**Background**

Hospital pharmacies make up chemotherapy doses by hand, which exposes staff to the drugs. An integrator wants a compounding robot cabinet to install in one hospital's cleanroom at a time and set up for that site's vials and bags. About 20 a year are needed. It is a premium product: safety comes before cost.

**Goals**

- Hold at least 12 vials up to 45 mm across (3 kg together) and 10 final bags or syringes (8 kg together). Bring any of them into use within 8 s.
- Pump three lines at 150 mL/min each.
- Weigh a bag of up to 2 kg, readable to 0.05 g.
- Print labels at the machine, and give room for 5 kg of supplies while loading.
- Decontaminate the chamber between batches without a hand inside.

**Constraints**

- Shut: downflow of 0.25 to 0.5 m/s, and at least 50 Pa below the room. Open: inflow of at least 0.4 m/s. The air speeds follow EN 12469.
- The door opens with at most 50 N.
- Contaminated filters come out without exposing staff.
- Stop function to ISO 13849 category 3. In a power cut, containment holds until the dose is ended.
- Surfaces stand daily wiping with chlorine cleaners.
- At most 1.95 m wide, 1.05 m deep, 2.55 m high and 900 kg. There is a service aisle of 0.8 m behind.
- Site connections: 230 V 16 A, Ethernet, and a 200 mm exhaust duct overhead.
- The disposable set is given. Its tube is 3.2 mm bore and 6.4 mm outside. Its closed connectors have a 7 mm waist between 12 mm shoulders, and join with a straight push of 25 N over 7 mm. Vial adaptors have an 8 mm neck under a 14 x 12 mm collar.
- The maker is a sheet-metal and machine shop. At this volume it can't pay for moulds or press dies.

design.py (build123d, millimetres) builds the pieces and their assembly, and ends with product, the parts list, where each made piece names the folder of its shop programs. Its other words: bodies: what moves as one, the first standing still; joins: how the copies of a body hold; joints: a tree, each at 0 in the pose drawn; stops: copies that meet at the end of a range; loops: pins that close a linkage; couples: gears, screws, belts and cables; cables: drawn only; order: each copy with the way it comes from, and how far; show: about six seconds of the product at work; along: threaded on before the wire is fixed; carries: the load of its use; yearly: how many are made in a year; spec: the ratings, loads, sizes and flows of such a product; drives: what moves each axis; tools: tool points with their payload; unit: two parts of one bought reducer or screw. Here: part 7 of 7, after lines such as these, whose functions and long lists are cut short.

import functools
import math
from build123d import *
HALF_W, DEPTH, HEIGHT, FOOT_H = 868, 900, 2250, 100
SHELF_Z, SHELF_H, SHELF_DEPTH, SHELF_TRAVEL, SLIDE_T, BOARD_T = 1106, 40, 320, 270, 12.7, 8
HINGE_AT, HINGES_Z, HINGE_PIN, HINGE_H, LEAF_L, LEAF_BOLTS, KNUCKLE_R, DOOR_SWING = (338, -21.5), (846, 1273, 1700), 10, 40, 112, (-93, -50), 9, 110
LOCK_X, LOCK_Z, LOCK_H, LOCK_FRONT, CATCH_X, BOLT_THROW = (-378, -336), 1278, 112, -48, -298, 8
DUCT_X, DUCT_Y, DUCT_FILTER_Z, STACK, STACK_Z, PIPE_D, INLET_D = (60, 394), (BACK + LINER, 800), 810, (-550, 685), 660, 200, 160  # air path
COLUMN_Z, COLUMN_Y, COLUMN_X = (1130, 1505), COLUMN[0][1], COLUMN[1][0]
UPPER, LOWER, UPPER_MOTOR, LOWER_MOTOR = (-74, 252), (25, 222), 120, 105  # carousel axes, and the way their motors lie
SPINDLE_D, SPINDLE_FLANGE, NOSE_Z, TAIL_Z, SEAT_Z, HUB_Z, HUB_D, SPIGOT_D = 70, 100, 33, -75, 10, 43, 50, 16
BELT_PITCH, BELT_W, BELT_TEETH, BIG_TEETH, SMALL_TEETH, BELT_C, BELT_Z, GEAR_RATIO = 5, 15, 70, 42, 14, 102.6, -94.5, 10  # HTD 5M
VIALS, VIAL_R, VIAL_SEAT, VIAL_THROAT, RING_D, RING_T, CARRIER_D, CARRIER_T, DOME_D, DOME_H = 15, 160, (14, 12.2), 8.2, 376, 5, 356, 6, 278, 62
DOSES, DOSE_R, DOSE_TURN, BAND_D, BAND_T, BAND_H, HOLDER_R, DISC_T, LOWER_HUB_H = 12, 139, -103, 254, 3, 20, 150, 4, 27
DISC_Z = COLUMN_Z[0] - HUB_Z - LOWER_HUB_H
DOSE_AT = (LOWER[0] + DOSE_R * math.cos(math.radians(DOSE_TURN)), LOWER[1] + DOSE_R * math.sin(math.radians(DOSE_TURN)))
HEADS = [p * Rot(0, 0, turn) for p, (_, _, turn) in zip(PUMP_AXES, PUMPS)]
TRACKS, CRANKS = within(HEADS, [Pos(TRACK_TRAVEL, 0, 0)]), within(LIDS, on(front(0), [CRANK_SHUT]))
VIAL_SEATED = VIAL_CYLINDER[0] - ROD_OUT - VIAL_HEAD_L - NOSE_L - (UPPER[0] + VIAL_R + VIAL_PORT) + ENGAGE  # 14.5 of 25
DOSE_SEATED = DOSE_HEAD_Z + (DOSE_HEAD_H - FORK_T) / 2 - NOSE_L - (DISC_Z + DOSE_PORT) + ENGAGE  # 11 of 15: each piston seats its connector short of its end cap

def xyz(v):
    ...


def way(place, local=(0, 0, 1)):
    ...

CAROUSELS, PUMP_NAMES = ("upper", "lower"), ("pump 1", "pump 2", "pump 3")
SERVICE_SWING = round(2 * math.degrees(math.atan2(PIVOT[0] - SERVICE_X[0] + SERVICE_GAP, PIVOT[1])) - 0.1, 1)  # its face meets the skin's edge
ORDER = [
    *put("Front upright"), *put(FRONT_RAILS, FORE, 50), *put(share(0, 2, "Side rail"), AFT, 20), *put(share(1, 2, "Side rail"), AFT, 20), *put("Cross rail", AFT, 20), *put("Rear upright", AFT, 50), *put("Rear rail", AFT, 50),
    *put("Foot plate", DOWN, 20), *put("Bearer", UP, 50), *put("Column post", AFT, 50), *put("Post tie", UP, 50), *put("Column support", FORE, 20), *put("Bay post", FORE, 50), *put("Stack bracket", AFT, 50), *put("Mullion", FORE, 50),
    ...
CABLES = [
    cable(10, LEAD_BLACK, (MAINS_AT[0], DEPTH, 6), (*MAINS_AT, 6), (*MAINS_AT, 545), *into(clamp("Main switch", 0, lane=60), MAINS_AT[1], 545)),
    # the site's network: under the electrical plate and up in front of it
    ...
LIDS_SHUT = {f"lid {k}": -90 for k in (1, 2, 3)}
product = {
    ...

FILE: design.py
    "stops": [
        {"joint": "door", "at": 0, "between": ["Lock actuator-1", "Guard lock-1"]},
        {"joint": "door", "at": DOOR_SWING, "between": ["Hinge leaf-2", "Hinge block-2"]},
        {"joint": "service door", "at": 0, "between": ["Service door-1", "Door keeper-1"]},
        {"joint": "service door", "at": SERVICE_SWING, "between": ["Service door-1", "Front skin-1"]},
        *({"joint": "service latch", "at": at, "between": ["Latch grip-1", "Latch cup-1"]} for at in (0, 90)),
        *({"joint": "shelf", "at": at, "between": ["Slide inner-1", "Slide outer-1"]} for at in (0, SHELF_TRAVEL)),
        *({"joint": f"lid {k}", "at": at, "between": [f"Pump lid-{k}", f"Pump body-{k}"]} for k in (1, 2, 3) for at in (-90, 0)),
    ],
    "loops": [{"between": [f"track {k + 1}", f"lid {k + 1}"], "type": "slot", "at": xyz(CRANKS[k].position), "axis": way(CRANKS[k]), "along": way(HEADS[k])} for k in range(3)],
    "couples": [couple for k, name in enumerate(CAROUSELS) for couple in (
        {"follows": f"{name} pinion", "drive": f"{name} carousel", "between": [f"Small pulley-{k + 1}", f"Big pulley-{k + 1}"], "belt": f"Belt-{k + 1}"},
        {"follows": f"{name} rotor", "drive": f"{name} pinion", "ratio": GEAR_RATIO, "between": [f"Gearbox sun-{k + 1}", f"Gearbox carrier-{k + 1}"], "unit": True})],
    "drives": [  # carousels: 1.2 N m x 10 x 3, held by the drive's current to what the belt bears; couplers: a 16 mm piston that pushes at 2.5 bar and pulls at 4
        *({"joint": f"{name} carousel", "by": [f"Carousel motor-{k + 1}", f"Carousel rotor-{k + 1}"], "rated": 10, "peak": 15, "speed": 60} for k, name in enumerate(CAROUSELS)),
        *({"joint": name, "by": [f"Pump motor-{k + 1}", f"Pump rotor-{k + 1}"], "rated": 1.2, "peak": 1.9, "speed": 1800} for k, name in enumerate(PUMP_NAMES)),
        {"joint": "vial coupler", "by": ["Vial cylinder-1", "Vial rod-1"], "rated": 50, "peak": 60, "speed": 50},
        {"joint": "lock bolt", "by": ["Guard lock-1", "Lock bolt-1"], "rated": 5, "peak": 10, "speed": 80},
        {"joint": "dose coupler", "by": ["Dose cylinder-1", "Dose rod-1"], "rated": 50, "peak": 60, "speed": 50},
    ],
    "tools": [
        {"on": "Vial ring-1", "at": [UPPER[0] + VIAL_R, UPPER[1], COLUMN_Z[1] + HUB_Z + CARRIER_T + RING_T], "payload_kg": 3},
        {"on": "Lower disc-1", "at": xyz((*DOSE_AT, DISC_Z)), "payload_kg": 8},
    ],
    "carries": [{"on": ["Bag tray-1"], "newtons": 20}, {"on": ["Shelf top-1"], "newtons": 50}],
    "cables": CABLES,
    "order": ORDER,
    "show": [
        {"move": {"lock bolt": -BOLT_THROW}, "seconds": 0.1},
        {"move": {"door": 70, "shelf": SHELF_TRAVEL}, "seconds": 0.9},
        {"move": LIDS_SHUT, "seconds": 0.5},
        {"move": {"door": 0, "shelf": 0}, "seconds": 0.8},
        {"move": {"lock bolt": 0}, "seconds": 0.1},
        {"move": {"upper carousel": 7 * 360 / VIALS, "lower carousel": -6 * 360 / DOSES}, "seconds": 3},
        {"move": {"vial coupler": VIAL_SEATED, "dose coupler": DOSE_SEATED}, "seconds": 0.5},
        {"move": {"pump 1": 1080, "pump 2": -1080, "pump 3": 1080}, "seconds": 1.2, "steady": True},
        {"move": {"vial coupler": 0, "dose coupler": 0}, "seconds": 0.5},
        {"move": {"upper carousel": 5 * 360 / VIALS, "lower carousel": -4 * 360 / DOSES}, "seconds": 1},
    ],
    "spec": {"size": [2 * HALF_W, None, None], "grams": 650000, "volts": 230, "watts": 2200,
             "flows": [{"of": "air", "bar": 0.0075, "in": [DUCT_X[0] - 20, STACK[1], STACK_Z], "out": [*STACK, HEIGHT], "bore": 60}]},
}
